**Wired remote talking toy robot**

**Who and why**
- For children of six and up, and for parents who remember the robots of the 1980s.
- Sold online by a toy brand. It arrives assembled and must work as soon as batteries are in. Anything bent or rattling comes back.

**What it does**
- Rolls forward and back and steers, from a handset on a cord. Steering returns to straight by itself; letting go stops the robot.
- Repeats the child's voice aloud, understood 3 m away. Its eyes light.
- Arms and ears pose by hand; raised arms stay up.
- Looks like a space robot: dark, richly detailed, with bright metallic accents.

**Targets**
- 100,000 a year.
- Robot, arms down, cord entry included: at most 320 mm high, 185 wide, 165 deep.
- Handset: at most 200 x 75 x 65 mm, and 400 g with any batteries it holds.
- Everything with batteries: at most 900 g.
- At least 0.15 m/s on hard floors with fresh batteries.
- Turns within a 0.4 m circle, arms down.
- Crosses floor joints and mat edges 2 mm high.
- At least 0.7 m of free cord.
- Drive supply 3 V, from household alkaline cells; two hours of driving a set.

**Abuse and safety**
- 70 N pull on the cord, with no strain on any joint of its wires.
- 50 N straight down on the middle of the head.
- Drops of 0.9 m onto a hard floor, and parcel handling.
- Batteries reached only with a tool; no small part comes loose when they are changed.
- EN 71, EN IEC 62115 and ASTM F963. Dry indoor use.

**Who makes it**
- A toy factory with plastics and rubber moulding, die casting, presswork, turning, wire forming, plating, printing, sewing and electronics assembly, and the usual suppliers of motors, fasteners and components.

# The design

## What the brief loads

I plan on a 460 g robot, a 180 g handset with cord and 175 g of batteries: 815 g, all estimates. Axes: x to the robot's left, y to its back, z up.

- **Head push.** 50 N plus 4.5 N of weight. The castor's contact lies 59 mm behind the drive axle when the robot reverses, and takes 54.5 x 36/59 = 33 N.
- **Cord.** 70 N must end in a clamp at each end, never in a plug.
- **Hands.** I allow 30 N from a thumb and 0.2 N m on the steering control.

## Four choices that fix the layout

| Question | Chosen | Rejected, and why |
|---|---|---|
| Steering | Two driven front wheels, a motor each, and a rear castor | One drive motor and a steered axle still need a second actuator, and a linkage besides. A fixed rear pair would be dragged sideways in every turn |
| Batteries | In the handset | In the robot they raise its mass from 460 to 635 g, and its energy in a drop by 38 %. They would help it stand, but their current would have to run up the cord to the handset's switches and back |
| Drive cells | Two C cells | Two D cells side by side are 68 mm wide; with walls and talk button the handset passes 75 mm. AA cells have a third of the volume to run two hours on |
| Body seam | Front and rear halves | Left and right halves put a seam through the eye window and chest. A front-to-rear seam crosses the shoulder and ear axes, so the limbs' pegs are simply laid in |

## Getting 64 to 1 under a 15 mm axle

Wheels of 30 mm put the axle 15 mm up. A 130-size motor gives 0.8 mN m at 7,000 rpm. At 64 to 1 the wheel turns at 109 rpm, which is 0.17 m/s.

Two stages of 8 to 1 would need an 80-tooth gear of 20 mm pitch radius at module 0.5, which would reach below the floor. Three stages of 10 to 40 teeth keep each gear under 21 mm across. The gear's housing then clears the floor by 2.3 mm.

Torque at 60 % efficiency is 0.8 x 64 x 0.6 = 31 mN m, or 2 N at each tyre. A 10 % slope asks 0.45 N in all. A stalled motor could push with 4 N, but the front wheels carry only about 1.1 N each, so the tyres slip first and spare the teeth. Under a pressing hand they grip; the teeth have still to be calculated for that.

The motors lie tail to tail with 0.8 mm between their rear bosses, so they need single-ended shafts. Each steel half axle runs in two greased bearings. Their upper halves are tongues of the gear cover, so axles, gears and motors all drop in from above. In the head push a wheel carries 13 N, 4.8 mm outside the middle of the outer bearing: 13 x 4.8 / 1.36 = 46 MPa in the 2.4 mm shank.

The castor trails by 6 mm. Its 2.4 mm swivel pin sees 33 x 6 / 1.36 = 146 MPa; C10C yields near 180 MPa even before cold working.

A 2 mm edge stops the castor. Going forward, its 13 mm wheel carries 4.5 x 36/71 = 2.3 N and needs a pull of 2.3 x 4.7/4.5 = 2.4 N to climb, but the tyres have only 2.2 N on them to grip with; in reverse it is worse. Before release the castor needs a larger wheel and the drive axle a place further back, where it takes more of the weight. The gear trains now fill the length between axle and castor, so they must climb more steeply; this costs room above the base plate and steadiness against falling forward. None of this is in the model yet: it still has the 13 mm castor wheel, and the drive axle and gear trains in their old places.

## Arms and ears that stay put

Each arm has a 12 mm flanged peg trapped between the body shells. A 12 x 2 mm rubber ring is squeezed to 83 % of its cord between flange and wall. A 35 g arm with all its weight at the fist, 100 mm out, would need 34 mN m. I expect 40 to 100 mN m of friction, still to be tested. The ears use the same joint with a 6 mm peg. A knock in the direction of its swing turns a limb instead of breaking it.

## The handset as the controller

Five bought microswitches on one board do the switching, with a transistor for the eyes, so nothing needs a processor.

- Two keys reverse the motors' supply. At rest both sides lie on minus, and the motors stop.
- The 36 mm steering wheel turns 30 degrees each way. Its cam opens the inner motor's switch, and the robot pivots about that wheel.
- A torsion spring clasps a peg on the cam and one on the shell, and brings both back into line.
- A side button powers the voice amplifier while held.

A separate 9 V battery feeds voice and eyes, which keeps the motors' voltage dips out of the speech. The speaker is a 50 mm, 0.25 W unit behind the chest.

## Pieces, materials and what the processes ask

At 100,000 a year, moulds and press tools are the natural choice.

| Pieces | Material | Process and its demands |
|---|---|---|
| Body, head, arm and handset shells, base plate, gear cover, eye carrier, doors, hand controls, drive wheels, cord clamps | ABS | Injection moulding; shell walls 1.8 to 2.2 mm, draft on walls and ribs |
| Ears, crown strip, knee plates | ABS | Moulded, then metallised gold; cemented faces masked |
| Gears, steering cam, castor wheel | Acetal | Moulded; compound and output gears gated behind their thrust faces |
| Visor; eye lenses | PC; PS | Moulded; the visor's gate is on its hidden flange |
| Tyres; microphone boot | Natural rubber; EPDM | Pressed and cured |
| Shafts, axles, castor pins | Steel C10C | Cut wire or cold heading |
| Castor fork, speaker clamps | Steel DC01, zinc plated | Stamped |
| Cell contacts | Phosphor bronze, nickel plated | Stamped and formed |
| Cord guard, centring spring | Stainless 304 | Wound wire |
| Three circuit boards | FR4 | Etched and assembled |

Bought: motors, speaker, microphone, LEDs, switches, friction rings, screws, inserts, battery snap and the castor's retaining washer.

## The cord and its 70 N

One 3.4 mm cord has eight cores: four for the motors, two for the eyes, two for the speaker. In each housing a screwed clamp squeezes it into a 2.4 mm gap over two saddles, and a 2 mm tooth kinks it between them. The cord arrives with plugs fitted, so the heel has an open slot to lay it in. A steel coil guards the bend there.

A pull also presses the base plate against the rear shell's heel, far below the lower shell screw. That screw sees 70 x 187/151 = 87 N.

## Putting it together, and opening it again

1. Build axles, motors, ears, arms and castor aside.
2. Drop both gear trains into the base plate; add cover, tag board and clamped cord.
3. Close the head round visor, eyes and ears, and cement it.
4. Fit the controls in the upper handset shell lying on its face, then lower the wired half onto it.
5. Lay speaker, base, head and arms into the front shell; close the rear shell with three screws.

Body and handset open with screws. The head is cemented, so a failed eye means a new head.

## Check against the brief

| Target | Verdict |
|---|---|
| Robot size | Met: 291 high, 165 wide, 144 mm deep with the cord guard |
| Handset size | Met: 177 x 66 x 58 mm |
| Handset 400 g, total 900 g | Estimated at 355 and 815 g; the total is only 9 % under its limit, so it isn't shown until all pieces are weighed |
| 0.15 m/s | 0.17 m/s with 3 V at the motors; loss in the cord to be tested |
| 0.4 m turning circle | Met: about 0.27 m |
| 2 mm edges | Missed by the sum: clearance is 2.3 mm, but the castor sticks; climbing to be tested once that is changed |
| 0.7 m free cord | Met: about 0.8 m |
| 3 V drive supply | Met: two C cells in series |
| Two hours of driving | To be tested |
| Stops on release, steering self-centres | Stop met by the switching; centring to be tested, with 12 N mm of spring against friction |
| Voice at 3 m, lit eyes | Eyes met: (9 - 4) V / 270 ohm = 18.5 mA; voice to be tested |
| Raised arms stay up | To be tested |
| 70 N cord pull | To be tested at both clamps and the lower shell screw |
| 50 N on the head | Swivel pin at 146 MPa and axles at 46 MPa stay below the steel's 180 MPa; wheels, castor pin, fork, base plate, gear cover and shells to be tested |
| Drops, parcel, toy standards | To be tested |
| Dry indoor use | Met: the steel parts made here are plated or stainless |
| Works on arrival, no rattle | To be tested; drive keys can lift 0.6 mm, and need a soft pad if they rattle |
| Tool-only batteries, no small part loose | Met: a captive screw in each door; the doors themselves come off, but at 42 mm or more don't fit the 31.7 mm small-parts cylinder |
| Look | Met: black relief with gold parts |
| 100,000 a year | The processes suit it; cycle and assembly times to be worked out |

Weak spots still open:

- Three wheels make a narrow support at the heels. After 3 to 4 degrees of sideways lean the shell's heel, 3 mm up, has to catch the robot. The centre of gravity must show that it does, or the heels need skids further out.
- Sound leaves through only ten slots, about 110 mm² in all. If the voice falls short, the chest needs more.
- Each motor's fuse holds 0.5 A against a running current of 1.4 W / 3 V = 0.47 A, so a thick rug may trip it. It must be chosen anew from measured running and stall currents.
- The drive keys bottom on their switches, which then take the thumb's 30 N. The keys need stops in the shell, such as the talk button and steering have.

design.py (build123d, millimetres) builds the pieces and their assembly, and ends with product, the parts list, where each made piece names the folder of its shop programs. Its other words: bodies: what moves as one, the first standing still; joins: how the copies of a body hold; joints: a tree, each at 0 in the pose drawn; stops: copies that meet at the end of a range; couples: gears, screws, belts and cables; followers: pushed along until they touch; rolls: how it runs on the floor; springs: their two ends; cables: drawn only; order: each copy with the way it comes from, and how far; show: about six seconds of the product at work; along: threaded on before the wire is fixed; yearly: how many are made in a year; spec: the ratings, loads, sizes and flows of such a product; drives: what moves each axis. Part 1 of 4:

FILE: design.py
"""A rolling, talking toy robot with its handset. x to its left, y to its back, z up."""

from functools import cache
from math import acos, asin, atan2, cos, degrees, hypot, pi, radians, sin, tan

from build123d import *


FRONT, REAR = -1, 1
UP, DOWN, BACK, FORTH = (0, 0, 1), (0, 0, -1), (0, 1, 0), (0, -1, 0)
WALL = 2.0  # trunk
THIN = 1.8  # arms, base and handset
RIB = 1.5
DRAFT = 1.0
FINE_DRAFT = 0.6  # ribs, bosses and bores
PLAY = 0.15  # a side, between mouldings
LIP, LIP_HIGH = 0.9, 1.4
PILOT, CLEAR, BOSS, WELL = 2.1, 2.9, 5.4, 5.4  # for 2.6 tapping screws
SMALL_PILOT, SMALL_CLEAR, SMALL_BOSS = 1.75, 2.4, 4.4  # for 2.2 tapping screws
PIN, PIN_BOSS = 1.8, 4.0  # locating pins

# Trunk. Outlines are lists of (u, v) corners, (u, v, radius) rounded corners and (u, v, um, vm) ends of arcs through (um, vm).
RIM_Z, CHEST_TOP, EDGE = 2.5, 206, 1.4
TRUNK_SIDE = [(48.5, -6), (48, 19.3), (45.6, 20.5), (44.6, 33.4), (42.7, 34.8), (38.2, 88), (38.2, 98.6), (41.5, 102), (41.5, 107), (39, 110.3), (45.3, 142), (50, 146.2), (41.7, 206, 47.5, 176), (40.5, 212)]
TRUNK_FACE = {  # (depth from the seam, z)
    FRONT: [(61.8, 3.2), (62.5, 9), (60.3, 19.2, 3), (53.3, 20.2), (50, 28.8), (45, 34.6), (43.2, 35.2), (37, 88), (37, 98.6), (39.6, 102), (39.6, 107), (37.6, 110.3), (44.6, 142.4), (47.8, 145.2), (35, 194.6, 44.2, 170), (28.3, 205.6)],
    REAR: [(47.5, 3.05), (47, 19.3), (45.8, 20.4), (45.4, 33.4), (44.4, 34.6), (35, 89, 42, 62), (35, 98.6), (37.6, 102), (37.6, 107), (35, 110.3), (39.5, 146), (37.2, 200.4, 39.2, 174), (24.3, 205.7)],
}
TRUNK_DRAFT = {FRONT: 4, REAR: 2.5}
LEG_GAP, SHIN = 10.4, (36, 87)
LEG_GROOVE = {FRONT: [(53, -6), (52, 17), (38.6, 35), (34, 82), (40, 85.5), (70, 86), (70, -6)], REAR: [(49, 19.6), (42, 20.4), (41.4, 34), (33.2, 85), (40, 86.5), (70, 87), (70, 19)]}
NECK_R, NECK_TOP, NECK_BORE, NECK_BADGE = 29, 212.5, 22, [(0, 209.4, 5.6), (0, 210.4, 19, 2)]
SHOULDER_Z, SHOULDER_X, SHOULDER_R = 182.5, 51.3, (22, 19.4)
BODY_SCREWS = [(-34, 192), (34, 192), (0, 41)]
BODY_JOINT_Y = -13  # where the screw wells meet the bosses
# Chest and belly relief: (x, z, width, height[, corner radius]) or (x, z, diameter), but DIAL is (x, z, radius)
LOW, HIGH, BEVEL = 0.7, 1.2, 35
POCKET_X, POCKET_W = 20.3, 19.6
POCKET_FACE = [(20, 198), (38.2, 196.4), (52.4, 176), (48.6, 169.8), (20, 166)]
STRAP = (20, 201, 13, 7.6)
COLLAR_PLATE = [(-11.5, 204.9), (-1.8, 197.2), (1.8, 197.2), (11.5, 204.9)]
ZIP = (0, 182.8, 2.2, 28.4)
COLLAR_DOTS = [(x, 203.6, 1) for x in (3.2, 5, 6.8)] + [(1.2, z, 1) for z in (202.4, 200.8, 199.2)]
SHOULDER_PLATE, FLANK_PLATE = [(29, 181.2), (39.6, 184), (50, 184), (50, 194), (29, 194)], 0.4  # it runs round the corner, and stands so high on the flank
CHEST_SLIT = (34.5, 173.5, 4.4, 16)
BIB = [(-30.6, 170), (-30.6, 158.6, 6), (30.6, 158.6, 6), (30.6, 170)]
SOUND_SLOT, SOUND_SLOTS, SOUND_PITCH = (5.8, 174.3, 7, 1.7), 5, 3.75
PANEL, PANEL_HIGH, PANEL_DOTS, DOT, DOT_PITCH = (0, 161.8, 27, 16), 2.2, (10, 5), 1.1, 2.05
PANEL_STUDS = [(11, 157.2, 1), (11, 166.4, 1)]
VALVE = [(16.2, 146.8), (24, 146.8), (24, 152), (23, 154.4), (23, 159), (17.6, 159), (17.6, 154.4), (16.2, 152)]
VALVE_STEM, VALVE_BAR, VALVE_RIBS = (20.3, 161, 167.5), (159.6, 3.4), (154.6, 156, 157.4)
BELLOWS_X, BELLOWS_Z, BELLOWS, BELLOWS_PITCH = 7.4, 149.7, 9, 1
PIPE_X, PIPE_Z, PIPE_PLATE = 3.6, (138.5, 146, 151.6), (0, 147, 13.2, 15.4)
GAUGES, GAUGE_Z, GAUGE_R = (29.3, 39.2), 151.8, 3.5
DIAL = (-17.7, 131.7, 8.6)
DIAL_LINES = [((-20, 124.6), (-14.8, 131.4)), ((-14.8, 131.4), (-10.4, 132)), ((-21.6, 131.7), (-17.6, 128)), ((-20.3, 133.8), (-16, 130.2)), ((-17.4, 136.4), (-15.2, 134.4))]
TAPE_DECK = [(-3.4, 135.6), (25.2, 135.6), (25.2, 122), (3, 122), (-3.4, 127.8)]
TAPE_REELS, TAPE_KEYS, TAPE_BAR = [(9.4, 130.6, 6.4), (19.4, 130.6, 6.4)], [(-0.6, 132.2, 133.2), (-0.6, 129, 130), (2.6, 129, 133.2)], (8, 22.4, 124.6)
TAPE_LINE, TAPE_RIBS = [(4, 130), (5, 127.6), (7.6, 126.5), (23.6, 126.5)], (13, 14.3, 15.6, 16.9, 18.2)
VENT_BAR = (4.2, 114.8)
VENT_PANEL, VENT_SLOT, VENT_PITCH, VENT_KNOB = (0, 115.1, 44, 8.8), (6.3, 115.1, 1.9, 5.6), 4.15, (2.6, 112.8, 2.2)
WAIST_RIBS, WAIST_RIB_R, WAIST_RIB_LONG, WAIST_RIB_CAP = (115.4, 123.2, 131.2), 2.3, 8.5, 3.6
BUCKLE, HIP_PLATE, HIP_RIBS = (0, 92.6, 10.4, 10.6), [(3, 98), (3, 88.4), (19.7, 89.4), (19.7, 98)], (7.2, 15.6, (90.2, 93.3, 96.4))
KNEE_X, KNEE_Z, KNEE_W, KNEE_H, KNEE_T, KNEE_SUNK, KNEE_RIBS = 21.6, 58, (19, 17), 20, 1.3, 0.5, 5
SHIN_PIPES, SHIN_PIPE_Z, SHIN_PIPE_R = (7.9, 34.4), (55.5, 77), 1.9
LOUVRES, LOUVRE_Y, LOUVRE_Z, LOUVRE_PITCH, LOUVRE_R = 8, -30, 58.6, 3.8, 1.2  # they run along the mould's pull, out to the seam
ANKLE_PLATE = [(-22, 36), (-22, 56), (2, 56), (2, 36)]
TOE_PIPE, TOE_PIPE_Z = [(10, 37, 1.3), (16, 31, 2.2)], 22.6
TOE_COLLARS = (16.5, 30.5)
ANKLE_BEAD = (47.8, 24.4, 3.2, {FRONT: (9, 12.5), REAR: (2.5, 6)})
# Back relief
YOKE = [(38.2, 146.5), (42.4, 146.5), (37.4, 199.6, 41.2, 174), (14.2, 199.6), (14.2, 192.4), (35.8, 175, 29.6, 186.6)]
YOKE_HIGH = 1.9
BACK_BADGE, NAPE_PLATE = [(-7.4, 194), (-5.2, 198.4), (5.2, 198.4), (7.4, 194)], (0, 196.6, 27, 10.8)
VALVE_BLOCK = [(-10.8, 191), (-10.8, 178.7), (-6.8, 169.7), (-3.6, 155), (3.6, 155), (6.8, 169.7), (10.8, 178.7), (10.8, 191)]
BLOCK_PIPES, BLOCK_STUDS = [(0, 159.5, 193), (-6.4, 172, 188.5), (6.4, 172, 188.5)], [(3, 168.5), (3, 163)]
BACK_BARS, BACK_BUTTON = (150.8, 144.3), (0, 135.2, 5.6)
TANK_X, TANK_Y, TANK_R, TANK_Z = 22.6, 37, 12.4, (140, 146, 166.5)
TANK_FINS, TANK_FIN_Z = (-7.2, -2.4, 2.4, 7.2), (127, 124, 124, 127)
HOSE_AT, HOSE_BEND, HOSE_R, HOSE_RIBS = (10.6, 173.2), 12, 3.3, 7
ARCH, ARCH_RIBS = (110.4, 17.6), 6
CALF, CALF_RIBS = (21, 53.6, 13, 29), (55, 58.8, 62.6, 66.4)
SEAT_PLATE, GROOVE_STUD = [(5.6, 86), (14.6, 86), (13.4, 81), (5.6, 79)], (3.4, 34.6, 75)
CORD_D, CORD_Z = 3.4, 25.5
GUARD_D, GUARD_WIRE, GUARD_LONG, GUARD_Y = 5.2, 0.7, 46, 36  # the coil stands straight
GUARD_FLARE, GUARD_PITCH = 0.8, 0.8  # its first turn is wider by this radius
CORD_SLOT = CORD_D + 0.2  # the cord is laid in through the heel, with its plugs on

# Head, about its own centre
HEAD_Z, HEAD_R, HEAD_HALF = 247.6, 48.3, 41.8
BROW, DOME_STEP, HEAD_WALL = 18.4, 0.4, 2.2
COLLAR_R, COLLAR_TOP = 30.5, 216
EAR_Z, HUB_R, HUB_X = 249.5, 15.6, 51.6
WINDOW = [(-35.2, 12.2), (-37.2, -7.4, -37, 2.6), (37.2, -7.4, 0, -15.4), (35.2, 12.2, 37, 2.6)]
FRAME_W, FRAME_HIGH = 2.2, 0.7
VISOR_SUNK, VISOR_T, VISOR_FLANGE, VISOR_BACK = 0.7, 1.7, 2, -22.2
CHIN_RIBS = [(-22.2, 16.6), (-23.9, 16), (-25.6, 15.2), (-27.3, 14.2), (-29, 13)]  # height, half length
NAPE_LINES, NAPE_X = (-1, -22), 37
CROWN_W, CROWN_T, CROWN_END, CROWN_PEGS = 31.2, 1.2, 43.9, 8
CROWN_OVALS = [(-36.8, 21, 6), (0, 25, 5)]  # y, length, width
EYE_X, EYE_Z, EYE_D, EYE_Y = 16.6, 0.4, 14, -35
EYE_STALK, STALK_LEAN = (1.4, 16), 17  # width and reach from the eye's middle; it leans toward the chin
CARRIER_Y, CARRIER_SCREWS = -23, [(-11, 19.5), (11, 19.5)]
EYE_TUBE, LED_D, LED_LONG, LED_FLANGE = 9, 5, 7.6, (5.8, 1)  # 5 mm LED
FLANGE_R, FLANGE_T, NECK_KEY = 26, 2.6, 3  # a key in each trunk shell stands in a notch of the head's flange

# Ear, about its axis
EAR_X, EAR_SEAM, EAR_FIN_T, EAR_WALL = (52.2, 61.4), 56.8, 6.6, 1.4
EAR_R = 15.3
EAR_FIN = [(-7.3, 8), (-7.3, 21.5), (-16.4, 37.4, 2.2), (16.4, 37.4, 2.2), (7.3, 21.5), (7.3, 8)]
EAR_PIPE, EAR_PIPE_R = [(-13.8, 4), (-14, 21), (-9.4, 25)], 1.7
EAR_NECK_RIBS, EAR_FIN_SLOTS, EAR_DISC_RIBS = (16, 18, 20), (25, 28, 31, 34), [(-3, 12.6), (-5.6, 11.8), (-8.2, 10.2)]
EAR_CORNER = [(8.2, 35.4), (13, 35.4), (10, 29.4), (7, 31.6)]
EAR_PEG, EAR_RING, EAR_PINS = 6, 1.5, [(0, 31), (0, -9.5)]
RING_RAMP = (0.3, 1)  # depth and length of the ramps that lead a friction ring in, in cords
SQUEEZE = 0.83  # what is left of a greased friction ring's cord

# Arm, about its axis; the forearm's outlines are (along, across) from the elbow
ARM_X, ARM_SEAM, FIST_SEAM = 52, 53.8, 65
BLOCK_X, FOREARM_X, FIST_X = 80.5, 74, 79
BLOCK_R, BLOCK_LOW, BLOCK_CURVE, BLOCK_BAND, BAND_HIGH = 22.6, -22, 90, 10, 0.3
ARM_SPLAY = 1.5  # degrees by which an arm leans outward on its peg
BLOCK_GROOVES = (30, 48, 66)
UPPER_ARM = [(-19, -14), (-19, -40.8), (6, -48.8), (17.2, -40.8), (18, -14)]
ARM_BANDS = (-24.6, -28.4)
ELBOW, ELBOW_R, FOREARM_TILT = (6.8, -40.8), 10.6, 42.5
FOREARM = [(0, -10), (17, -18), (46, -18), (46, 9.5), (33, 9.5), (0, 11)]
FOREARM_PANEL, WRIST_DISC, WRIST_BAND = (20, 38), (33, -12.6, 8), 39
CUFF = [(40.5, -20.5, 3.4), (54, -20.5), (54, 19.5), (44.6, 19.5), (39, 12)]
FIST = [(44, -20.2), (60, -20.2), (70, -16.6, 4), (70, 13.4, 6), (60, 19.2, 6), (45.2, 19.2)]
FIST_STEP, KNUCKLE, FINGERS, FIST_PANEL = 48.5, 58.5, (-8.8, -0.6, 7.6), (50.4, -1.6, 6.4, 16.6)
ARM_PEG, ARM_RING, ARM_FLANGE = 12, 2, 2
ARM_RIB, ARM_RIB_HIGH = (6, -11.5, 1.4, 57), 10  # stiffen the cover round its peg
FIST_DIMPLE, CUFF_GROOVES = (56, -4, 1.8), [((53, -21), (53, -11.4)), ((53, 8.2), (53, 20))]
ARM_SCREWS = [(0, 16), (-4.5, -46.3)]
FIST_PINS, FIST_PIN = [(62, -11), (62, 9)], (3, 4.5)  # cemented; diameter and length
FOREARM_RIB = (41.6, -3.6, 53.2, 1.4)  # ties the inner half of the fist to the lower screw's well
ARM_POSE, ARM_TO_EAR = (6, 12), (-162.5, 131.4)  # left and right; angles from hanging at which an arm meets its ear

# Speaker
SPEAKER_D, SPEAKER_Z, SPEAKER_Y, SPEAKER_RIM, SPEAKER_DEEP = 50, 168, -30.5, 2.5, 16
SPEAKER_SCREWS = [(-31.5, 162), (31.5, 162)]
CLAMP_T, SPEAKER_CLAMP = 0.8, (-4, 8.8, 4, 2)  # ends, half width and corner

# Base plate and wheels
PLATE_Z, PLATE_TOP = 4.5, 6.3
AXLE_Y, WHEEL_D, WHEEL_X, WHEEL_W, RIM_D = -36, 30, 34.2, 5, 25
RIDGE_HIGH, RIDGE_W, TYRE_STRETCH = 0.9, 1.6, 0.96  # the rim's ridge lies in a groove of the tyre
AXLE_Z = WHEEL_D / 2
WHEEL_SLOT, BLISTER_X = 35, (17, 29)
CASTOR_Y, CASTOR_WELL, CASTOR_D, CASTOR_W, TRAIL = 29, 28.6, 13, 5, 6
WELL_RIBS = (4, 12)  # tie the well to the gear case against a pull on the cord
FORK_T, FORK_GAP, FORK_TOP, WELL_ROOF = 0.8, 6, 14.3, 16
SWIVEL_D, SWIVEL_COLLAR, SWIVEL_RIVET, SWIVEL_JOURNAL = 2.4, (4, 0.7), (3.4, 0.5), 7  # the greased pin turns with the fork
CLIP_D, CLIP_T = 6, 0.3  # a push-on washer on the pin's shoulder keeps the castor in
# Gear trains: three greased stages of 10 to 40 teeth a side
MODULE, PINION_TEETH, GEAR_TEETH, PINION_SHIFT, GEAR_SHIFT, CENTRES = 0.5, 10, 40, 0.3, -0.15, 12.55
STAGE = GEAR_TEETH / PINION_TEETH
CASE_Z, SHAFT_D, SHAFT_LONG = 18, 2, 14
RUNNING, SEATED, PRESSED, LEAD_IN = 0.1, 0.04, -0.03, 0.3  # by which a bore is wider than its shaft
SECOND_Y = AXLE_Y + (CENTRES**2 - (CASE_Z - AXLE_Z) ** 2) ** 0.5
FIRST_Y, MOTOR_Y = SECOND_Y + CENTRES, SECOND_Y + 2 * CENTRES
GEAR_FACE, PINION_FACE, GEAR_BOSS = 2.2, 4.8, 0.3
GATE_R, GATE_POCKET = 4.5, (2.4, 0.4)  # a gear's gate lies on its web, behind the thrust face; diameter and depth of a compound gear's pocket for it
MOTOR_X, PINION_X, FIRST_X, SECOND_X, OUTPUT_X, OUTPUT_FACE, OUTPUT_BOSS = 27.4, 29.3, 24.6, 20.1, 20.1, 4.1, 0.7
MOTOR_D, MOTOR_FLATS, MOTOR_LONG, MOTOR_NOSE, MOTOR_TAIL, MOTOR_SHAFT = 20, 15, 25, (6, 1.6), (10, 2), 9.5  # 130-size motor
INNER_WALL, OUTER_WALL, PINION_BAY = 19.9, 32.1, 38.3
HUB_END = 1  # closes the bores of wheel and motor pinion, so that they are pressed to a stop
GEAR_ROOM = 11.2
CASE_SCREWS, CASE_DOWELS, DOWEL_D = [(0, -26), (-24, 14.6), (24, 14.6), (-13.5, -41), (13.5, -41)], [(-13, -14), (13, -14)], 2.4
COVER_RIBS, COVER_RIB_HIGH = (-37, -31), 8  # carry the wheels' load across the cover
AXLE_X, AXLE_HEAD, AXLE_JOURNAL, AXLE_SHANK = 18.2, (4.8, 1), 3.4, 2.4
BEARINGS = [(INNER_WALL - 1.6, INNER_WALL, AXLE_JOURNAL), (OUTER_WALL - 2, OUTER_WALL + 1.6, AXLE_SHANK)]  # from x, to x, journal
TAG_AT, TAG_SIZE, TAG_Z, BOARD_T = (21, -11), (28, 30), 34.5, 1.6
TAG_SCREWS = [(26, -22), (11, 0)]
# Cord grips: the clamp squeezes the cord on two saddles, and its tooth kinks it down between them
CLAMP_AT, CLAMP_TURN, CLAMP_SPAN, CLAMP_BAR, CLAMP_GAP = (8.6, 23), 60, 10, 2.8, 2.4
SADDLE_SPAN, CLAMP_TOOTH = 8, (1.6, 2)

# Handset, about the floor under its near end; y runs to the grille
HANDSET_AT, HANDSET_TURN = (-66.3, -131.9), 23.5
HANDSET_W, SEAM_Z, SEAM_KINK = 59.6, 19.5, 68
HANDSET_SIDE = [(-2, 34.4), (-0.2, 47.5, 6), (3.2, 58.6, 2.4), (37, 51, 2.4), (44, 44, 3), (76, 37, 40), (117.5, 35, 2), (120.5, 39.5, 2), (172, 45, 2.4), (175, 19.5), (174, 0, 2.4), (72, 0, 30), (-0.6, 17, 2.4)]
SEAM_RISE = degrees(atan2(HANDSET_SIDE[0][1] - SEAM_Z, SEAM_KINK - HANDSET_SIDE[0][0]))
BELLY = 17 / 72.6  # slope of the underside
GRILLE_Y, GRILLE_R, GRILLE_SLOTS, GRILLE_PITCH = 146, 20.4, 5, 3.6
GRILLE_STUDS = [(-7.6, 12.6), (0, 13.4), (7.6, 12.6)]
STEER_Y, STEER_Z, STEER_D, STEER_RIM, STEER_HUB, STEER_RANGE = 60, 52, 36, 2.2, (10, 12), 30
KEY_X, KEY_YS, KEY_TOP, KEY_TRAVEL, KEY_FLANGE = -11, (96, 80), 43, 1.2, 1.2
KEY_SHAPE = [(-8.5, -5.5, 1.5), (8.5, -5.5, 1.5), (6.5, 5.5, 4), (-6.5, 5.5, 4)]
TALK_Y, TALK_SIZE, TALK_OUT, TALK_TRAVEL = 82, (22, 11), 36, 1.5
DECK_PANELS, DECK_SUNK, SEAM_GROOVE = [(0, 81, 52, 66, 2), (0, 20, 51, 25, 2)], 0.4, 0.5
TALK_COLLAR = (1.4, 2.2)  # how far it stands out, and its width
# Inside the handset
C_CELL, C_BAY, C_Z, C_X = (26.2, 50), (107.3, 164.3), 15, 13.3  # IEC LR14
NINE_VOLT, NINE_BAY = (46.4, 26.5, 17.5), (7, 39.8)  # IEC 6LR61, snaps 12.7 apart
BAY_WALL, BAY_HALF, DOOR_T, DOOR_SLIDE = 1.4, 26.7, 1.6, 2.6
C_ROOF = C_Z + C_X + 0.1 + BAY_WALL
C_DOOR, NINE_DOOR, C_DOOR_SCREW, NINE_DOOR_SCREW = (98.4, 166), (5.3, 47.4), 102.4, 43.6
HANDSET_SCREWS = [(-22, 45.5), (22, 45.5), (0, 125), (0, 160)]
SWITCH_BOARD, SWITCH_Z, SWITCH_SCREWS, SWITCH_PROP = (1.3, 77, 49.4, 54), 18, [(21.5, 55), (21.5, 99), (-18.5, 68)], (-14.5, 92)
SWITCH_TOP = SWITCH_Z + BOARD_T
AUDIO_BOARD, AUDIO_Z, AUDIO_SCREWS = (0, 22, 50, 32), 39, [(-20, 33.5), (20, 33.5)]
# Subminiature microswitches with hinge levers, 12.8 x 5.8 x 6.5, pins 5.08 apart: upright under the keys, and with angled pins on their sides for talk and steering
MICRO, MICRO_PITCH, MICRO_PIN, MICRO_ELBOW = (12.8, 5.8, 6.5), 5.08, (0.9, 0.4, 3.4), 1.8
LEVER, LEVER_PIVOT, LEVER_FREE = (12.8, 4, 0.3), (-5.5, 7), 14  # length, width and thickness; its hinge; degrees by which it stands off
KEY_SWITCH_X, KEY_STEM_T, TALK_STEM_T = -9.5, 1.4, 1.6
KEY_FLOAT = 0.6  # a key can lift off its lever, so it never holds the switch
TALK_HINGE, STEER_HINGES = (-22.5, 87.8), [(5.1, 76.7), (5.1, 62.7)]  # steering: of the right motor, then of the left
CAM_Z, CAM_SHAFT, CAM_FLAT, CAM_FINGER, COLLAR_Z = 30.5, 7.4, 5.2, 7, 46
CAM_ARM_W, CAM_STOP, FINGER_D = 6, (8.6, 11.6, 6), 2.4
SPRING_R, SPRING_WIRE, SPRING_TURNS, SPRING_PITCH, SPRING_KNEE, SPRING_LEG = 6, 0.7, 3, 0.8, 1, 17  # the centring spring's legs clasp both pegs
CAM_PEG_X, FIXED_PEG_X, SPRING_PEG_D, SPRING_PRELOAD = 10, 14.5, 3, 35
SPRING_SEAT, SPRING_FLOAT = (14, 1.2), 0.2  # span and thickness of the ribs over the coil, and the room under them
MIC_D, MIC_HIGH, MIC_Z, BOOT_D = 9.7, 4.5, 33, 12
GRIP_AT, SEAM_RIBS = (17, 144.5), (55, 100, 169.5)
CONTACT_T, CONTACT_W, CONTACT_BEND = 0.4, 7, 0.8
NINE_RIBS, SNAP_SLOT = (8, 10.4), (22, 25, 7, 5.6, 0.6)  # x and face of the ribs that hold the battery; the slot that passes the plug of its lead
CELL_STOP_X, CELL_STOP_T, CELL_PLAY = 15, 2, 0.5  # ribs that stop a cell before it flattens its contact
DOOR_SCREW, DOOR_HOLE, INSERT = (2, 10, 3, 1.5), 1.7, (3, 4)  # M2: diameter, length, thread and waist; its thread cannot drop through the door

# Keyed sockets, JST PH: (x, y, pins, degrees from x)
SOCKET_PITCH, WIRE_D, MOTOR_OHMS = 2, 1, 6.5
TAG_SOCKETS = {"cord": (31, -7.5, 8, 90), "motors": (21.5, -3, 4, 90), "eyes": (14, -10, 4, 90), "speaker": (14, -21.5, 2, 0)}
SWITCH_SOCKETS = {"cord": (21.4, 83, 8, 90), "cells": (11, 97, 2, 90), "link": (11, 86, 4, 90)}
AUDIO_SOCKETS = {"link": (-9, 31.5, 4, 0), "microphone": (1, 31.5, 2, 0), "battery": (9, 31.5, 2, 0)}
HANK_AT, HANK_R, HANK_LOOPS = (-59, 60), 15, 7


# Sketches and features that the pieces share


def outline(points):
    with BuildSketch() as sketch:
        with BuildLine():
            for a, b in zip(points, [*points[1:], points[0]]):
                if len(b) == 4:
                    ThreePointArc(a[:2], b[2:], b[:2])
                else:
                    Line(a[:2], b[:2])
        make_face()
        for u, v, radius in (p for p in points if len(p) == 3):
            fillet(sketch.vertices().sort_by_distance((u, v, 0))[0], radius)
    return sketch.sketch


def shapes(*items, pair=False):
    """Discs (u, v, d), rectangles (u, v, w, h[, r]) and outlines; pair adds their mirror images."""
    with BuildSketch() as sketch:
        for item in items:
            if isinstance(item, list):
                add(outline(item))
                continue
            with Locations(item[:2]):
                if len(item) == 3:
                    Circle(item[2] / 2)
                elif len(item) == 4:
                    Rectangle(*item[2:])
                else:
                    RectangleRounded(*item[2:])
        if pair:
            mirror(about=Plane.YZ)
    return sketch.sketch


def slots(*ends, width):
    with BuildSketch() as sketch:
        for (u0, v0), (u1, v1) in ends:
            with Locations(((u0 + u1) / 2, (v0 + v1) / 2)):
                SlotCenterToCenter(hypot(u1 - u0, v1 - v0), width, rotation=degrees(atan2(v1 - v0, u1 - u0)))
    return sketch.sketch


def inset(profile, by):
    if not by:
        return profile
    with BuildSketch() as sketch:
        add(profile)
        offset(amount=-by, kind=Kind.INTERSECTION)
    return sketch.sketch


def band(profile, outer, inner):
    """The strip between two insets of a profile."""
    return inset(profile, outer) - inset(profile, inner)


def prism(profile, plane, start, end, taper=0, edge=0):
    """An extrusion that narrows toward its end, whose rim is rounded by edge."""
    if (taper or edge) and len(profile.faces()) > 1:
        return Compound([prism(face, plane, start, end, taper, edge) for face in profile.faces()])
    with BuildPart() as part:
        extrude(profile, abs(end - start), dir=(0, 0, 1))
        if taper:
            draft(part.faces().filter_by(Axis.Z, reverse=True), Plane.XY, taper)
        if edge:
            fillet(part.edges().group_by(Axis.Z)[-1], edge)
        if end < start:
            mirror(about=Plane.XY, mode=Mode.REPLACE)
    return part.part.moved(plane.offset(start).location)


def along_x(profile, x0, x1, taper=0, edge=0):
    return prism(profile, Plane.YZ, x0, x1, taper, edge)


def along_y(profile, y0, y1, taper=0, edge=0):
    return prism(profile, Plane.XZ, -y0, -y1, taper, edge)


def along_z(profile, z0, z1, taper=0, edge=0):
    return prism(profile, Plane.XY, z0, z1, taper, edge)


def brick(x0, x1, y0, y1, z0, z1, taper=0):
    """A block that narrows toward z1."""
    return along_z(shapes(((x0 + x1) / 2, (y0 + y1) / 2, abs(x1 - x0), abs(y1 - y0))), z0, z1, taper)


def leaning(side, a0, a1, lean0, lean1):
    """(y, height) corners of a layer of a half shell, whose faces rise (1) or fall (-1) from the seam by their draft."""
    rise = tan(radians(FINE_DRAFT))
    return [(side * y, a + lean * y * rise) for y, a, lean in ((-10, a0, lean0), (70, a0, lean0), (70, a1, lean1), (-10, a1, lean1))]


def layer(side, z0, z1, lean0=1, lean1=-1):
    return along_x(outline(leaning(side, z0, z1, lean0, lean1)), -70, 70)


def upright(side, x):
    """All between two end faces at -x and x that lean in from the seam."""
    return along_z(outline([(a, y) for y, a in leaning(side, -x, x, 1, -1)]), -300, 300)


def turned(points, at=(0, 0, 0), way=(0, 0, 1)):
    """A revolve of an outline of (radius, height) about the line from at along way."""
    with BuildPart() as part:
        with BuildSketch(Plane.XZ):
            add(outline(points))
        revolve(axis=Axis.Z)
    return part.part.moved(Plane(at, z_dir=way).location)


def peg(tip, root, d, taper=0):
    """A pin, boss or bore, d across at its tip and wider toward its root."""
    way = Vector(root) - Vector(tip)
    return turned([(0, 0), (d / 2, 0), (d / 2 + way.length * tan(radians(taper)), way.length), (0, way.length)], tip, way)


def pilot(floor, mouth, d=PILOT):
    """A cored hole for a tapping screw, which narrows from its mouth."""
    return peg(floor, mouth, d + 0.1 - 2 * (Vector(mouth) - Vector(floor)).length * tan(radians(FINE_DRAFT)), FINE_DRAFT)


def bead(a, b, r):
    """A rod with round ends."""
    way, q = Vector(b) - Vector(a), r * sin(pi / 4)
    return turned([(0, -r), (r, 0, q, -q), (r, way.length), (0, way.length + r, q, way.length + q)], a, way)


def dowel(root, way, d, long, taper=0):
    """A pin with a lead-in at its tip, behind which it is d across."""
    return turned([(0, -0.5), (d / 2 + (long - d / 3 + 0.5) * tan(radians(taper)), -0.5), (d / 2, long - d / 3), (d / 3.5, long), (0, long)], root, way)


def ring(at, way, radius, r):
    with BuildPart() as part:
        with Locations(Plane(at, z_dir=way)):
            Torus(radius, r)
    return part.part


def both(*solids):
    """The solids and their mirror images on the other side."""
    return [*solids, *(s.mirror(Plane.YZ) for s in solids)]


def common(first, *others):
    with BuildPart() as part:
        add(first)
        for other in others:
            add(other, mode=Mode.INTERSECT)
    return part.part


def less(first, *others):
    with BuildPart() as part:
        add(first)
        add(list(others), mode=Mode.SUBTRACT)
    return part.part


def mirrored(shape):
    with BuildPart() as part:
        add(shape)
        mirror(about=Plane.YZ, mode=Mode.REPLACE)
    return part.part


# Trunk


def facing(points, side):
    """An outline of (depth, z) as (y, z) on the front or the rear."""
    return outline([(side * p[0], p[1], *((side * p[2], p[3]) if len(p) == 4 else p[2:])) for p in points])


@cache
def side_view(side, wall=0):
    """The trunk's half as seen from the side; with a wall, the room in it, which is open at the seam and below."""
    face = TRUNK_FACE[side]
    foot = [(-6, -6), (face[0][0], -6)] if wall else [(-6, RIM_Z), (0, RIM_Z)]
    return inset(facing([*foot, *face, (0, CHEST_TOP), (-6, CHEST_TOP)], side), wall)


@cache
def front_view(wall=0):
    return inset(outline([(-20, TRUNK_SIDE[0][1]), *TRUNK_SIDE, (-20, TRUNK_SIDE[-1][1])]), wall)


@cache
def flank(side, wall=0):
    """All that lies within the left flank, which leans in from the seam."""
    way = Vector(-tan(radians(TRUNK_DRAFT[side])), side, 0)
    with BuildPart() as part:
        extrude(Pos(way * -2) * (Plane.XZ * front_view(wall)), 75, dir=way)
    return part.part


@cache
def face_y(side, z):
    """Where the front or back lies at a height."""
    box = (side_view(side) & shapes((0, z, 200, 0.002))).bounding_box()
    return box.min.X if side == FRONT else box.max.X


def on_face(side, x, z, out=0):
    return Vector(x, face_y(side, z) + side * out, z)


def flank_x(side, y, z):
    return (front_view() & shapes((0, z, 200, 0.002))).bounding_box().max.X - abs(y) * tan(radians(TRUNK_DRAFT[side]))


@cache
def face_block(side, out):
    return along_x(side_view(side), -60, 60).moved(Pos(0, side * out, 0))


def raised(side, profile, high):
    return common(along_y(profile, side * 15, side * 70), face_block(side, high))


def sunk(side, profile, level):
    return less(along_y(profile, side * 15, side * 70), face_block(side, level))


def pad(side, item, high):
    """A plate with bevelled edges on the front or back."""
    if not isinstance(item, list) and len(item) == 4:
        x, z, w, h = item
        item = [(x - w / 2, z - h / 2), (x + w / 2, z - h / 2), (x + w / 2, z + h / 2), (x - w / 2, z + h / 2)]
    levels = [p[1] for p in item] if isinstance(item, list) else [item[1] - item[2] / 2, item[1] + item[2] / 2]
    low, top = on_face(side, 0, min(levels)), on_face(side, 0, max(levels))
    stretch = (top - low).length / (top.Z - low.Z)
    plane = Plane(low, x_dir=(1, 0, 0), z_dir=Vector(1, 0, 0).cross(top - low))
    flat = [(p[0], (p[1] - low.Z) * stretch, *p[2:]) for p in (item if isinstance(item, list) else [item])]
    crown = side * (face_y(side, (low.Z + top.Z) / 2) - (low.Y + top.Y) / 2)
    return prism(shapes(flat if isinstance(item, list) else flat[0]), plane, side * 0.1, -side * (high + max(crown, 0) * 0.7), BEVEL)


def rib(side, a, b, r, out=-0.3):
    """A half-round rib between two places (x, z) on the front or back."""
    return bead(on_face(side, *a, out), on_face(side, *b, out), r)


def piping(side, corners, r, out=-0.1):
    """A bead along a row of places."""
    return [rib(side, a, b, r - 0.04 * (k % 2), out) for k, (a, b) in enumerate(zip(corners, corners[1:]))]


def face_ring(side, x, z, radius, r, out=-0.1):
    slope = on_face(side, x, z + radius) - on_face(side, x, z - radius)
    return ring(on_face(side, x, z, out), slope.cross(Vector(1, 0, 0)), radius, r)


def tank(wall):
    low, widest, top = TANK_Z
    r = TANK_R - wall
    return turned([(0, low + wall - 0.6), (r - 0.8, low + wall), (r, widest), (3.4 - wall / 2, top - wall, r - 2.6, widest + 11.4 - wall / 2), (0, top - wall + 0.3)], (TANK_X, TANK_Y - wall / 2, 0))


def hose_path():
    """Places along the left hose: down from the valve block into the tank."""
    x, z = HOSE_AT
    turns = [radians(90 * k / HOSE_RIBS) for k in range(1, HOSE_RIBS + 1)]
    return [((x + HOSE_BEND * sin(t), z + HOSE_BEND * cos(t)), (cos(t), 0, -sin(t))) for t in turns] + [((x + HOSE_BEND, z - 2.7 * k), (0, 0, -1)) for k in (1, 2)]


def corner_edges(part, side):
    """The long edges between a flank and the front or back."""
    return [e for e in part.edges() if e.center().X > 30 and side * e.center().Y > 25 and e.bounding_box().size.Z > 8.1]


@cache
def trunk_form(side, wall=0):
    """One half of the trunk without its relief, or the room that a wall leaves in it."""
    x0 = SHOULDER_X - 14
    with BuildPart() as form:
        add(along_x(side_view(side, wall), 0, 60))
        add(flank(side, wall), mode=Mode.INTERSECT)
        if not wall:
            fillet([e for e in corner_edges(form, side) if side == REAR or not SHIN[0] < e.center().Z < SHIN[1] + 10], EDGE)
        if not wall and side == FRONT:
            with BuildPart(mode=Mode.PRIVATE) as shin:
                add(common(form.part, brick(-1, 60, -70, 10, *SHIN)))
                fillet(corner_edges(shin, side), EDGE)
            add(brick(-1, 60, -70, 10, *SHIN), mode=Mode.SUBTRACT)
            add(shin.part)
        add(common(turned([(0, x0), (SHOULDER_R[0] - wall, x0), (SHOULDER_R[1] - wall, SHOULDER_X + 0.5), (0, SHOULDER_X + 0.5)], (0, 0, SHOULDER_Z), (1, 0, 0)), upright(side, SHOULDER_X - wall)))
        if side == FRONT:
            add(common(along_x(inset(facing(POCKET_FACE, side), wall), 0, 40), along_y(shapes((POCKET_X, 182, POCKET_W + 1 - 2 * wall, 50)), -22, -60, DRAFT)))
        else:
            add(tank(wall))
        groove = along_y(shapes((0, 40, LEG_GAP + 1.6 + 2 * wall, 130)), side * 72, side * 25, DRAFT)
        add(common(groove, along_x(inset(facing(LEG_GROOVE[side], side), -wall), -10, 10)), mode=Mode.SUBTRACT)
        mirror(about=Plane.YZ)
        neck = peg((0, 0, NECK_TOP + 1), (0, 0, CHEST_TOP - 4), 2 * (NECK_R - wall))
        add(common(neck, layer(side, CHEST_TOP - 10, NECK_TOP - wall)))
        add(brick(-70, 70, side * -0.5 * wall, side * -40, -20, 230), mode=Mode.SUBTRACT)
    return form.part


def seam_strip(outer, inner, y0, y1):
    """The lip or its rebate, down both flanks."""
    return both(along_y(band(front_view(), outer, inner) & shapes((50, 85, 40, 148)), y0, y1))


def limb_bearings(side, face, z, d, cord):
    """Half bores for two limbs' pegs. Ramps on the inside of the wall, round the bore and along the seam, squeeze each friction ring as the shells close."""
    r, x, (deep, long) = d / 2 + PLAY, face - WALL, [cord * size for size in RING_RAMP]
    hole = turned([(0, x - 1), (r + deep + 0.1, x - 1), (r + deep + 0.1, x - 0.1), (r, x + deep), (r, face + 5), (0, face + 5)], (0, 0, z), (1, 0, 0))
    ramp = along_z(outline([(x - 1, -side), (x + deep, -side), (x + deep, 0), (x - 0.1, side * long), (x - 1, side * long)]), z - r - cord - 1, z + r + cord + 1)
    return both(hole + ramp)


def trunk_openings(side):
    """The neck's bore and the shoulder bearings."""
    return [peg((0, 0, NECK_TOP + 1), (0, 0, NECK_TOP - WALL - 1), 2 * NECK_BORE), *limb_bearings(side, SHOULDER_X, SHOULDER_Z, ARM_PEG, ARM_RING)]


def key_plan(side, play=0):
    """A neck key from above, which tapers toward the neck's axis; with play, its notch."""
    half, tip = NECK_KEY / 2 + play, NECK_BORE + PLAY - play
    return outline([(-half, side * tip), (half, side * tip), (half + 0.6, side * NECK_R), (-half - 0.6, side * NECK_R)])


def neck_key(side):
    return along_z(key_plan(side), NECK_TOP - WALL + 0.4, NECK_TOP - WALL - PLAY - FLANGE_T)


def base_ledges(side):
    """The groove that holds the base plate, across the toes or heels; its mouth leads the plate in."""
    y, ledges = side * face_y(side, PLATE_Z) - WALL, []
    for reach, back, face, lead in ((2, RIM_Z + 0.8, PLATE_Z - PLAY, -0.2), (2.6, PLATE_TOP + 1.8, PLATE_TOP + PLAY, 0.4)):
        corners = [(y + 1, back), (y - reach, back), (y - reach, face + lead), (y - reach + 0.7, face), (y + 1, face)]
        ledges.append(along_x(facing(corners, side), LEG_GAP / 2 + WALL + 2, 40))
    return ledges


def ankle_bead(side):
    x, z, r, lengths = ANKLE_BEAD
    thick, thin = lengths[side]
    knob = turned([(0, 0), (r, 0), (r - 0.2, thick, 0.8), (1.9, thick + 0.05), (1.8, thin, 1.2), (0, thin)], (x, 0, z), (0, side, 0))
    return knob + along_y(shapes((x - 2.1, z, 3.4, 4.6)), 0, side * (thick - 1), DRAFT)


def chest_relief():
    features = [pad(FRONT, item, LOW) for item in (COLLAR_PLATE, BIB, VENT_PANEL, *TAPE_REELS)] + [pad(FRONT, BUCKLE, HIGH + 0.3), pad(FRONT, PANEL, PANEL_HIGH), face_ring(FRONT, *DIAL, 0.8)]
    features += [raised(FRONT, shapes(ZIP), 1), raised(FRONT, band(outline(TAPE_DECK), -0.5, 0.5), HIGH)]
    features += [rib(FRONT, a, b, 0.6 + 0.03 * k, -0.1) for k, (a, b) in enumerate(DIAL_LINES)] + [rib(FRONT, (x, z0), (x, z1), 0.9, -0.1) for x, z0, z1 in TAPE_KEYS]
    features += [rib(FRONT, (TAPE_BAR[0], TAPE_BAR[2]), (TAPE_BAR[1], TAPE_BAR[2]), 1.2), *piping(FRONT, TAPE_LINE, 0.45)]
    features += [raised(FRONT, shapes(*[(x, TAPE_BAR[2], 0.7, 2.8) for x in TAPE_RIBS]), HIGH), raised(FRONT, shapes(*PANEL_STUDS, pair=True), PANEL_HIGH + 0.5)]
    features += [rib(FRONT, (-VENT_BAR[0], VENT_BAR[1]), VENT_BAR, 0.55, LOW - 0.1)]
    features += [rib(FRONT, (s * x - 0.2, GAUGE_Z - 0.2), (s * x + 1.1, GAUGE_Z + 1.3), 0.55, -0.1) for x in GAUGES for s in (-1, 1)]
    features += [common(along_y(shapes(badge), -20, -35), peg((0, 0, CHEST_TOP), (0, 0, NECK_TOP), 2 * (NECK_R + high))) for badge, high in zip(NECK_BADGE, (1.1, 0.6))]
    (x, z0, z1), (bar_z, bar) = VALVE_STEM, VALVE_BAR
    pairs = [pad(FRONT, item, LOW) for item in (STRAP, HIP_PLATE)] + [pad(FRONT, VALVE, HIGH), rib(FRONT, (x, z0), (x, z1), 1.3, 0.4), rib(FRONT, (x - bar, bar_z), (x + bar, bar_z), 1.45, 0.1)]
    pairs += [rib(FRONT, (x - 1.3, z), (x + 1.3, z), 0.55, HIGH) for z in VALVE_RIBS] + [peg(on_face(FRONT, *VENT_KNOB[:2], HIGH + 0.4), on_face(FRONT, *VENT_KNOB[:2]), VENT_KNOB[2] - 0.6, 12)]
    pairs += [raised(FRONT, shapes(*[(BELLOWS_X + BELLOWS_PITCH * k, BELLOWS_Z, 0.6, 5) for k in range(BELLOWS)]), LOW)]
    pairs += [common(along_y(outline(SHOULDER_PLATE), -5, -50, FINE_DRAFT), flank(FRONT).moved(Pos(FLANK_PLATE, 0, 0)), face_block(FRONT, LOW))]
    pairs += [rib(FRONT, (PIPE_X, PIPE_Z[1]), (PIPE_X, PIPE_Z[2]), 1.9, 0.2), bead(on_face(FRONT, PIPE_X, PIPE_Z[0], -0.4), on_face(FRONT, PIPE_X, PIPE_Z[1] - 0.6, -0.7), 1.7)]
    pairs += [face_ring(FRONT, x, GAUGE_Z, GAUGE_R, 0.65) for x in GAUGES]
    (y0, z0), (y1, z1) = POCKET_FACE[2:4]
    pairs += [bead((POCKET_X - 7.4, -y0 + (y0 - y1) * f + 0.2, z0 + (z1 - z0) * f), (POCKET_X + 7.4, -y0 + (y0 - y1) * f + 0.2, z0 + (z1 - z0) * f), 0.55) for f in (0.25, 0.45, 0.65, 0.85)]
    for z in WAIST_RIBS:
        y = face_y(FRONT, z) + 0.7
        corner, seam = Vector(flank_x(FRONT, y, z) - 0.7, y, z), Vector(flank_x(FRONT, 0, z) - 0.7, 0, z)
        tip = corner - Vector(WAIST_RIB_LONG, 0, 0)
        pairs += [bead(tip + (0.6, 0, 0), tip, WAIST_RIB_R - 0.1), bead(corner, tip + (WAIST_RIB_CAP, 0, 0), WAIST_RIB_R), peg(corner, seam + (seam - corner) * 0.05, 2 * WAIST_RIB_R - 0.1)]
    return features + both(*pairs)

def leg_relief():
    x0, x1, levels = HIP_RIBS
    pairs = [rib(FRONT, (x0, z), (x1, z), 1.0, LOW - 0.15) for z in levels]
    for x in SHIN_PIPES:
        pairs += [rib(FRONT, (x, SHIN_PIPE_Z[0]), (x, SHIN_PIPE_Z[1]), SHIN_PIPE_R - 0.35), peg(on_face(FRONT, x, SHIN_PIPE_Z[0] + 3, -0.3), on_face(FRONT, x, SHIN_PIPE_Z[1] - 3, -0.3), 2 * SHIN_PIPE_R)]
    (x0, x1, thin), (x2, x3, thick) = TOE_PIPE
    pairs += [rib(FRONT, (x0, TOE_PIPE_Z), (x1, TOE_PIPE_Z), thin), peg(on_face(FRONT, x2, TOE_PIPE_Z, -0.4), on_face(FRONT, x3, TOE_PIPE_Z, -0.4), 2 * thick)]
    pairs += [peg(on_face(FRONT, x - 1.8, TOE_PIPE_Z, -0.5), on_face(FRONT, x + 1.8, TOE_PIPE_Z, -0.5), 2 * thick + 0.9) for x in TOE_COLLARS]
    for z in (LOUVRE_Z + LOUVRE_PITCH * k for k in range(LOUVRES)):
        tip, seam = [Vector(flank_x(FRONT, y, z) - 0.2, y, z) for y in (LOUVRE_Y, 0)]
        pairs.append(bead(tip, seam + (seam - tip) * 0.05, LOUVRE_R))
    pairs += [common(along_x(outline(ANKLE_PLATE), 30, 50), flank(FRONT).moved(Pos(FLANK_PLATE, 0, 0))), ankle_bead(FRONT)]
    return both(*pairs)


def knee_place(x):
    slope = on_face(FRONT, 0, KNEE_Z + 5) - on_face(FRONT, 0, KNEE_Z - 5)
    return Plane(on_face(FRONT, x, KNEE_Z), x_dir=(1, 0, 0), z_dir=Vector(1, 0, 0).cross(slope)).offset(-KNEE_SUNK).location


def knee_outline():
    low, top = KNEE_W
    return outline([(-low / 2, -KNEE_H / 2), (low / 2, -KNEE_H / 2), (top / 2, KNEE_H / 2), (-top / 2, KNEE_H / 2)])


def front_fittings():
    """Speaker seat and screw bosses."""
    centre, r = (0, SPEAKER_Y + SPEAKER_RIM - 0.1, SPEAKER_Z), SPEAKER_D / 2 + 0.25
    seat = turned([(r + 0.05, 0), (r + 1.2, 0), (r + 1.5, 24), (r - 1.1, 24), (r - 0.9, SPEAKER_RIM - 0.1), (r, SPEAKER_RIM - 0.1)], centre, (0, -1, 0))
    bosses = [peg((x, centre[1], z), (x, -60, z), BOSS - 0.2, FINE_DRAFT) for x, z in SPEAKER_SCREWS]
    bosses += [peg((x, BODY_JOINT_Y, z), (x, -50, z), BOSS - 0.2, FINE_DRAFT) for x, z in BODY_SCREWS]
    return [common(part, trunk_form(FRONT, WALL - 0.5)) for part in [seat, neck_key(FRONT), *bosses]]


def panel_room(wall):
    return raised(FRONT, inset(shapes(PANEL), wall + 1), PANEL_HIGH - wall - 0.7)


def make_front_shell():
    with BuildPart() as shell:
        add(trunk_form(FRONT))
        add(raised(FRONT, shapes(PIPE_PLATE), LOW - 0.2))
        add(chest_relief() + leg_relief())
        add(brick(-70, 70, 0, 20, 0, 230), mode=Mode.SUBTRACT)
        x, z, w, h = VENT_SLOT
        dents = [sunk(FRONT, shapes(CHEST_SLIT, pair=True) - shapes((CHEST_SLIT[0], CHEST_SLIT[1], 1.6, CHEST_SLIT[3] - 2, 0.7), pair=True), -0.9)]
        dents += [sunk(FRONT, shapes(*[(x + VENT_PITCH * k, z, w, h, 0.9) for k in range(4)], pair=True), -0.8), sunk(FRONT, shapes(*COLLAR_DOTS, pair=True), 0.1)]
        dots = [((i - (PANEL_DOTS[0] - 1) / 2) * DOT_PITCH, PANEL[1] + (k - (PANEL_DOTS[1] - 1) / 2) * DOT_PITCH, DOT) for i in range(PANEL_DOTS[0]) for k in range(PANEL_DOTS[1])]
        dents += [sunk(FRONT, shapes(*dots), PANEL_HIGH - 1.3)]
        dents += [along_z(inset(knee_outline(), -0.1), 0, 2).moved(knee_place(x)) for x in (-KNEE_X, KNEE_X)]
        add(dents, mode=Mode.SUBTRACT)
        add([trunk_form(FRONT, WALL), panel_room(WALL)], mode=Mode.SUBTRACT)
        add(front_fittings() + both(*base_ledges(FRONT)) + seam_strip(WALL - LIP, WALL, 0, LIP_HIGH))
        x, z, w, h = SOUND_SLOT
        holes = [along_y(shapes(*[(x, z + SOUND_PITCH * k, w, h, 0.8) for k in range(SOUND_SLOTS)], pair=True), -33, -50)]
        holes += [pilot((x, face_y(FRONT, z) + WALL + 1, z), (x, SPEAKER_Y + 4, z)) for x, z in SPEAKER_SCREWS]
        holes += [pilot((x, BODY_JOINT_Y - 20, z), (x, BODY_JOINT_Y + 1, z)) for x, z in BODY_SCREWS]
        holes += both(peg((ANKLE_BEAD[0], -7, ANKLE_BEAD[1]), (ANKLE_BEAD[0], 0.1, ANKLE_BEAD[1]), 3, DRAFT))
        add(holes + trunk_openings(FRONT), mode=Mode.SUBTRACT)
    return shell.part


def back_relief():
    z, r = ARCH
    arch = outline([(r, z), (-r, z, 0, z + r)])
    features = [raised(REAR, band(arch, 0, 1.4), HIGH), pad(REAR, BACK_BUTTON, LOW), pad(REAR, VALVE_BLOCK, HIGH), raised(REAR, shapes(YOKE, pair=True), YOKE_HIGH), raised(REAR, shapes(NAPE_PLATE), LOW), *piping(REAR, BACK_BADGE, 0.7, LOW - 0.1)]
    features += [rib(REAR, (x, z0), (x, z1), 1.2, 0.7) for x, z0, z1 in BLOCK_PIPES] + [rib(REAR, (-3.8, z), (3.8, z), 1.1) for z in BACK_BARS]
    features += [raised(REAR, shapes(*[(x, z, 1.8) for x, z in BLOCK_STUDS], pair=True), HIGH + 0.9)]
    for k in range(1, ARCH_RIBS + 1):
        rise = 1 + 2.2 * k
        features.append(rib(REAR, (-((r - 2.8) ** 2 - rise**2) ** 0.5, z + rise), (((r - 2.8) ** 2 - rise**2) ** 0.5, z + rise), 0.7))
    pairs = [rib(REAR, (CALF[0] - 4.6, z), (CALF[0] + 4.6, z), 1.0, 0.4) for z in CALF_RIBS] + [pad(REAR, SEAT_PLATE, LOW), pad(REAR, CALF, LOW - 0.2), ankle_bead(REAR), dowel(GROOVE_STUD, BACK, 1.6, 1.1)]
    pairs += [bead(on_face(REAR, TANK_X + dx, z, -0.6), on_face(REAR, TANK_X + dx, TANK_Z[0] + 0.5, 0.3), 1.8) for dx, z in zip(TANK_FINS, TANK_FIN_Z)]
    for (x, z), way in hose_path():
        at = on_face(REAR, x, z, -0.9)
        pairs.append(turned([(0, -1.9), (HOSE_R - 0.6, -1.9), (HOSE_R - 0.6, -1), (HOSE_R - 0.6, 1, HOSE_R + 0.2, 0), (HOSE_R - 0.6, 1.9), (0, 1.9)], at, way))
    return features + both(*pairs)


def screw_wells():
    return [peg((x, BODY_JOINT_Y + WALL, z), (x, 50, z), WELL, FINE_DRAFT) for x, z in BODY_SCREWS]


def cord_way(wall=0):
    """The cord guard's bore and the slot from it down through the heel; with a wall, what surrounds them."""
    y = GUARD_Y + GUARD_WIRE + 1.5 * GUARD_PITCH + 0.1
    slot = along_y(shapes((0, CORD_Z / 2 - 1, CORD_SLOT + 0.3 + wall, CORD_Z + 2)), 52, y - 1, FINE_DRAFT)
    return [peg((0, y - (not wall), CORD_Z), (0, 50, CORD_Z), GUARD_D + 0.2 + 2 * wall, FINE_DRAFT * bool(wall)), slot]


def make_rear_shell():
    with BuildPart() as shell:
        add(trunk_form(REAR))
        add(back_relief())
        add([trunk_form(REAR, WALL), *seam_strip(WALL - LIP - 0.1, WALL + 1, -1, LIP_HIGH + 0.2)], mode=Mode.SUBTRACT)
        tubes = [peg((x, BODY_JOINT_Y, z), (x, 50, z), WELL + 2.6, FINE_DRAFT) for x, z in BODY_SCREWS]
        add([less(tube, sunk(REAR, shapes((0, 120, 90, 210)), -1), brick(-6, 6, 39.3, 60, 0, 60)) for tube in tubes])
        add([common(part, trunk_form(REAR, WALL - 0.5)) for part in (cord_way(RIB)[0], neck_key(REAR))] + both(*base_ledges(REAR)))
        holes = [peg((x, BODY_JOINT_Y - 1, z), (x, 0, z), CLEAR) for x, z in BODY_SCREWS]
        add(screw_wells() + holes + cord_way() + trunk_openings(REAR), mode=Mode.SUBTRACT)
    return shell.part


def make_knee_plate():
    pitch = KNEE_H / KNEE_RIBS
    with BuildPart() as plate:
        add(along_z(knee_outline(), 0, KNEE_T + 1))
        scallops = [(-KNEE_H / 2 + pitch * k, KNEE_T - 0.2, -KNEE_H / 2 + pitch * (k + 0.5), KNEE_T + 0.3) for k in reversed(range(KNEE_RIBS))]
        add(along_x(outline([(-KNEE_H / 2, -1), (KNEE_H / 2, -1), (KNEE_H / 2, KNEE_T - 0.2), *scallops]), -20, 20), mode=Mode.INTERSECT)
    return plate.part


# Head and ears


@cache
def half_ball(side, depth=0):
    """The head's surface, or one that lies so deep under it."""
    with BuildPart() as part:
        with BuildSketch(Plane.XZ):
            Ellipse(HEAD_R - depth, HEAD_HALF - depth)
            split(bisect_by=Plane.YZ, keep=Keep.TOP if side == REAR else Keep.BOTTOM)
        revolve(axis=Axis.Z, revolution_arc=180)
    return part.part


@cache
def ball(depth=0):
    with BuildPart() as part:
        add([half_ball(FRONT, depth), half_ball(REAR, depth)])
    return part.part


def head_neck(side, wall=0):
    """Collar, spigot and flange; with a wall, the room in them."""
    top, seat = COLLAR_TOP - HEAD_Z, NECK_TOP - HEAD_Z
    low = seat - WALL - PLAY - FLANGE_T
    parts = [common(peg((0, 0, top + 2), (0, 0, seat - 1), 2 * (COLLAR_R - wall)), layer(side, seat + PLAY + wall, top + 1.5, 1, 1))]
    parts.append(common(peg((0, 0, top), (0, 0, seat - 8), 2 * (NECK_BORE - PLAY - wall)), layer(side, low - 2 * wall, top - 0.2)))
    if not wall:
        parts.append(common(peg((0, 0, seat), (0, 0, seat - 8), 2 * FLANGE_R), layer(side, low, seat - WALL - PLAY)))
    return parts


@cache
def head_form(side, wall=0):
    """One half of the head without its relief, or the room that a wall leaves in it."""
    hub = along_x(shapes((0, EAR_Z - HEAD_Z, 2 * (HUB_R - wall))) & shapes((side * 20, 0, 40, 60)), -60, 60)
    with BuildPart() as form:
        add(half_ball(side, wall * HEAD_WALL / WALL))
        add(layer(side, -50, COLLAR_TOP - HEAD_Z - 1, 1, 1), mode=Mode.SUBTRACT)
        if not wall:
            add(less(layer(side, BROW, 60, -1, -1), half_ball(side, DOME_STEP)), mode=Mode.SUBTRACT)
        add([common(hub, upright(side, HUB_X - wall)), *[less(part, brick(-70, 70, 0, side * -50, -60, 60)) for part in head_neck(side, wall)]])
    return form.part


def head_strip(outer, inner, y0, y1):
    """The lip or its rebate."""
    with BuildSketch() as sketch:
        Ellipse(HEAD_R - outer, HEAD_HALF - outer)
        Ellipse(HEAD_R - inner, HEAD_HALF - inner, mode=Mode.SUBTRACT)
        add(shapes((32, 30, 36, 18), (40, -21.5, 20, 12), pair=True), mode=Mode.INTERSECT)
    return along_y(sketch.sketch, y0, y1)


def head_openings(side):
    """Bearings of the ears and holes for the crown's pegs."""
    return [*limb_bearings(side, HUB_X, EAR_Z - HEAD_Z, EAR_PEG, EAR_RING), *both(peg((CROWN_PEGS, 0, HEAD_HALF - 6), (CROWN_PEGS, 0, HEAD_HALF + 1), 3.1))]


def neck_notch(side):
    top = NECK_TOP - HEAD_Z - WALL
    return along_z(key_plan(side, PLAY), top - FLANGE_T - 1, top)


def window(smaller=0):
    return along_y(inset(outline(WINDOW), smaller - 0.2), -15, -55, DRAFT)


def chin_rib(z, half):
    """A blunt-backed rib that follows the chin at one height."""
    r = lambda z: HEAD_R * (1 - (z / HEAD_HALF) ** 2) ** 0.5
    crest = turned([(r(z) - 1.2, z + 0.6), (r(z + 0.6) + 0.05, z + 0.6), (r(z) + 0.75, z + 0.25), (r(z) + 0.6, z - 0.3), (r(z - 0.75) - 0.1, z - 0.75), (r(z) - 1.2, z - 0.75)])
    return common(crest, brick(-half, half, -60, 0, -50, 0))


def make_head_front():
    with BuildPart() as shell:
        add(head_form(FRONT))
        add(common(along_y(inset(outline(WINDOW), -FRAME_W), -15, -55), half_ball(FRONT, -FRAME_HIGH)))
        add([chin_rib(*sizes) for sizes in CHIN_RIBS])
        add([head_form(FRONT, WALL), window()], mode=Mode.SUBTRACT)
        add([common(peg((x, CARRIER_Y, z), (x, -50, z), SMALL_BOSS, FINE_DRAFT), half_ball(FRONT, 1.5)) for x, z in CARRIER_SCREWS])
        add(head_strip(HEAD_WALL - LIP, HEAD_WALL - 0.02, 0, LIP_HIGH))
        pilots = [pilot((x, CARRIER_Y - 12, z), (x, CARRIER_Y + 1, z), SMALL_PILOT) for x, z in CARRIER_SCREWS]
        add([*pilots, neck_notch(FRONT), *head_openings(FRONT)], mode=Mode.SUBTRACT)
    return shell.part


def make_head_rear():
    with BuildPart() as shell:
        add(head_form(REAR))
        low = NAPE_LINES[1]
        lines = slots(((-NAPE_X, NAPE_LINES[0]), (NAPE_X, NAPE_LINES[0])), ((-NAPE_X + 5, low), (NAPE_X - 5, low)), width=0.8)
        lines += shapes([(NAPE_X - 5, low - 0.4), (NAPE_X + 0.4, NAPE_LINES[0], NAPE_X - 0.8, -12), (NAPE_X - 0.4, NAPE_LINES[0]), (NAPE_X - 5.6, low + 0.2, NAPE_X - 1.6, -11.8)], pair=True)
        add(common(along_y(lines, 10, 55), half_ball(REAR, -0.35)))
        add(head_form(REAR, WALL), mode=Mode.SUBTRACT)
        add([head_strip(HEAD_WALL - LIP - 0.05, HEAD_WALL + 1, -1, LIP_HIGH + 0.2), neck_notch(REAR), *head_openings(REAR)], mode=Mode.SUBTRACT)
    return shell.part


def make_visor():
    with BuildPart() as visor:
        add(common(window(PLAY), half_ball(FRONT, VISOR_SUNK)))
        add(common(window(-VISOR_FLANGE), half_ball(FRONT, HEAD_WALL + 0.02)))
        add([half_ball(FRONT, HEAD_WALL + VISOR_T), common(window(VISOR_T), half_ball(FRONT, VISOR_SUNK + VISOR_T))], mode=Mode.SUBTRACT)
        add(brick(-50, 50, VISOR_BACK, 0, -30, 30), mode=Mode.SUBTRACT)
    return visor.part
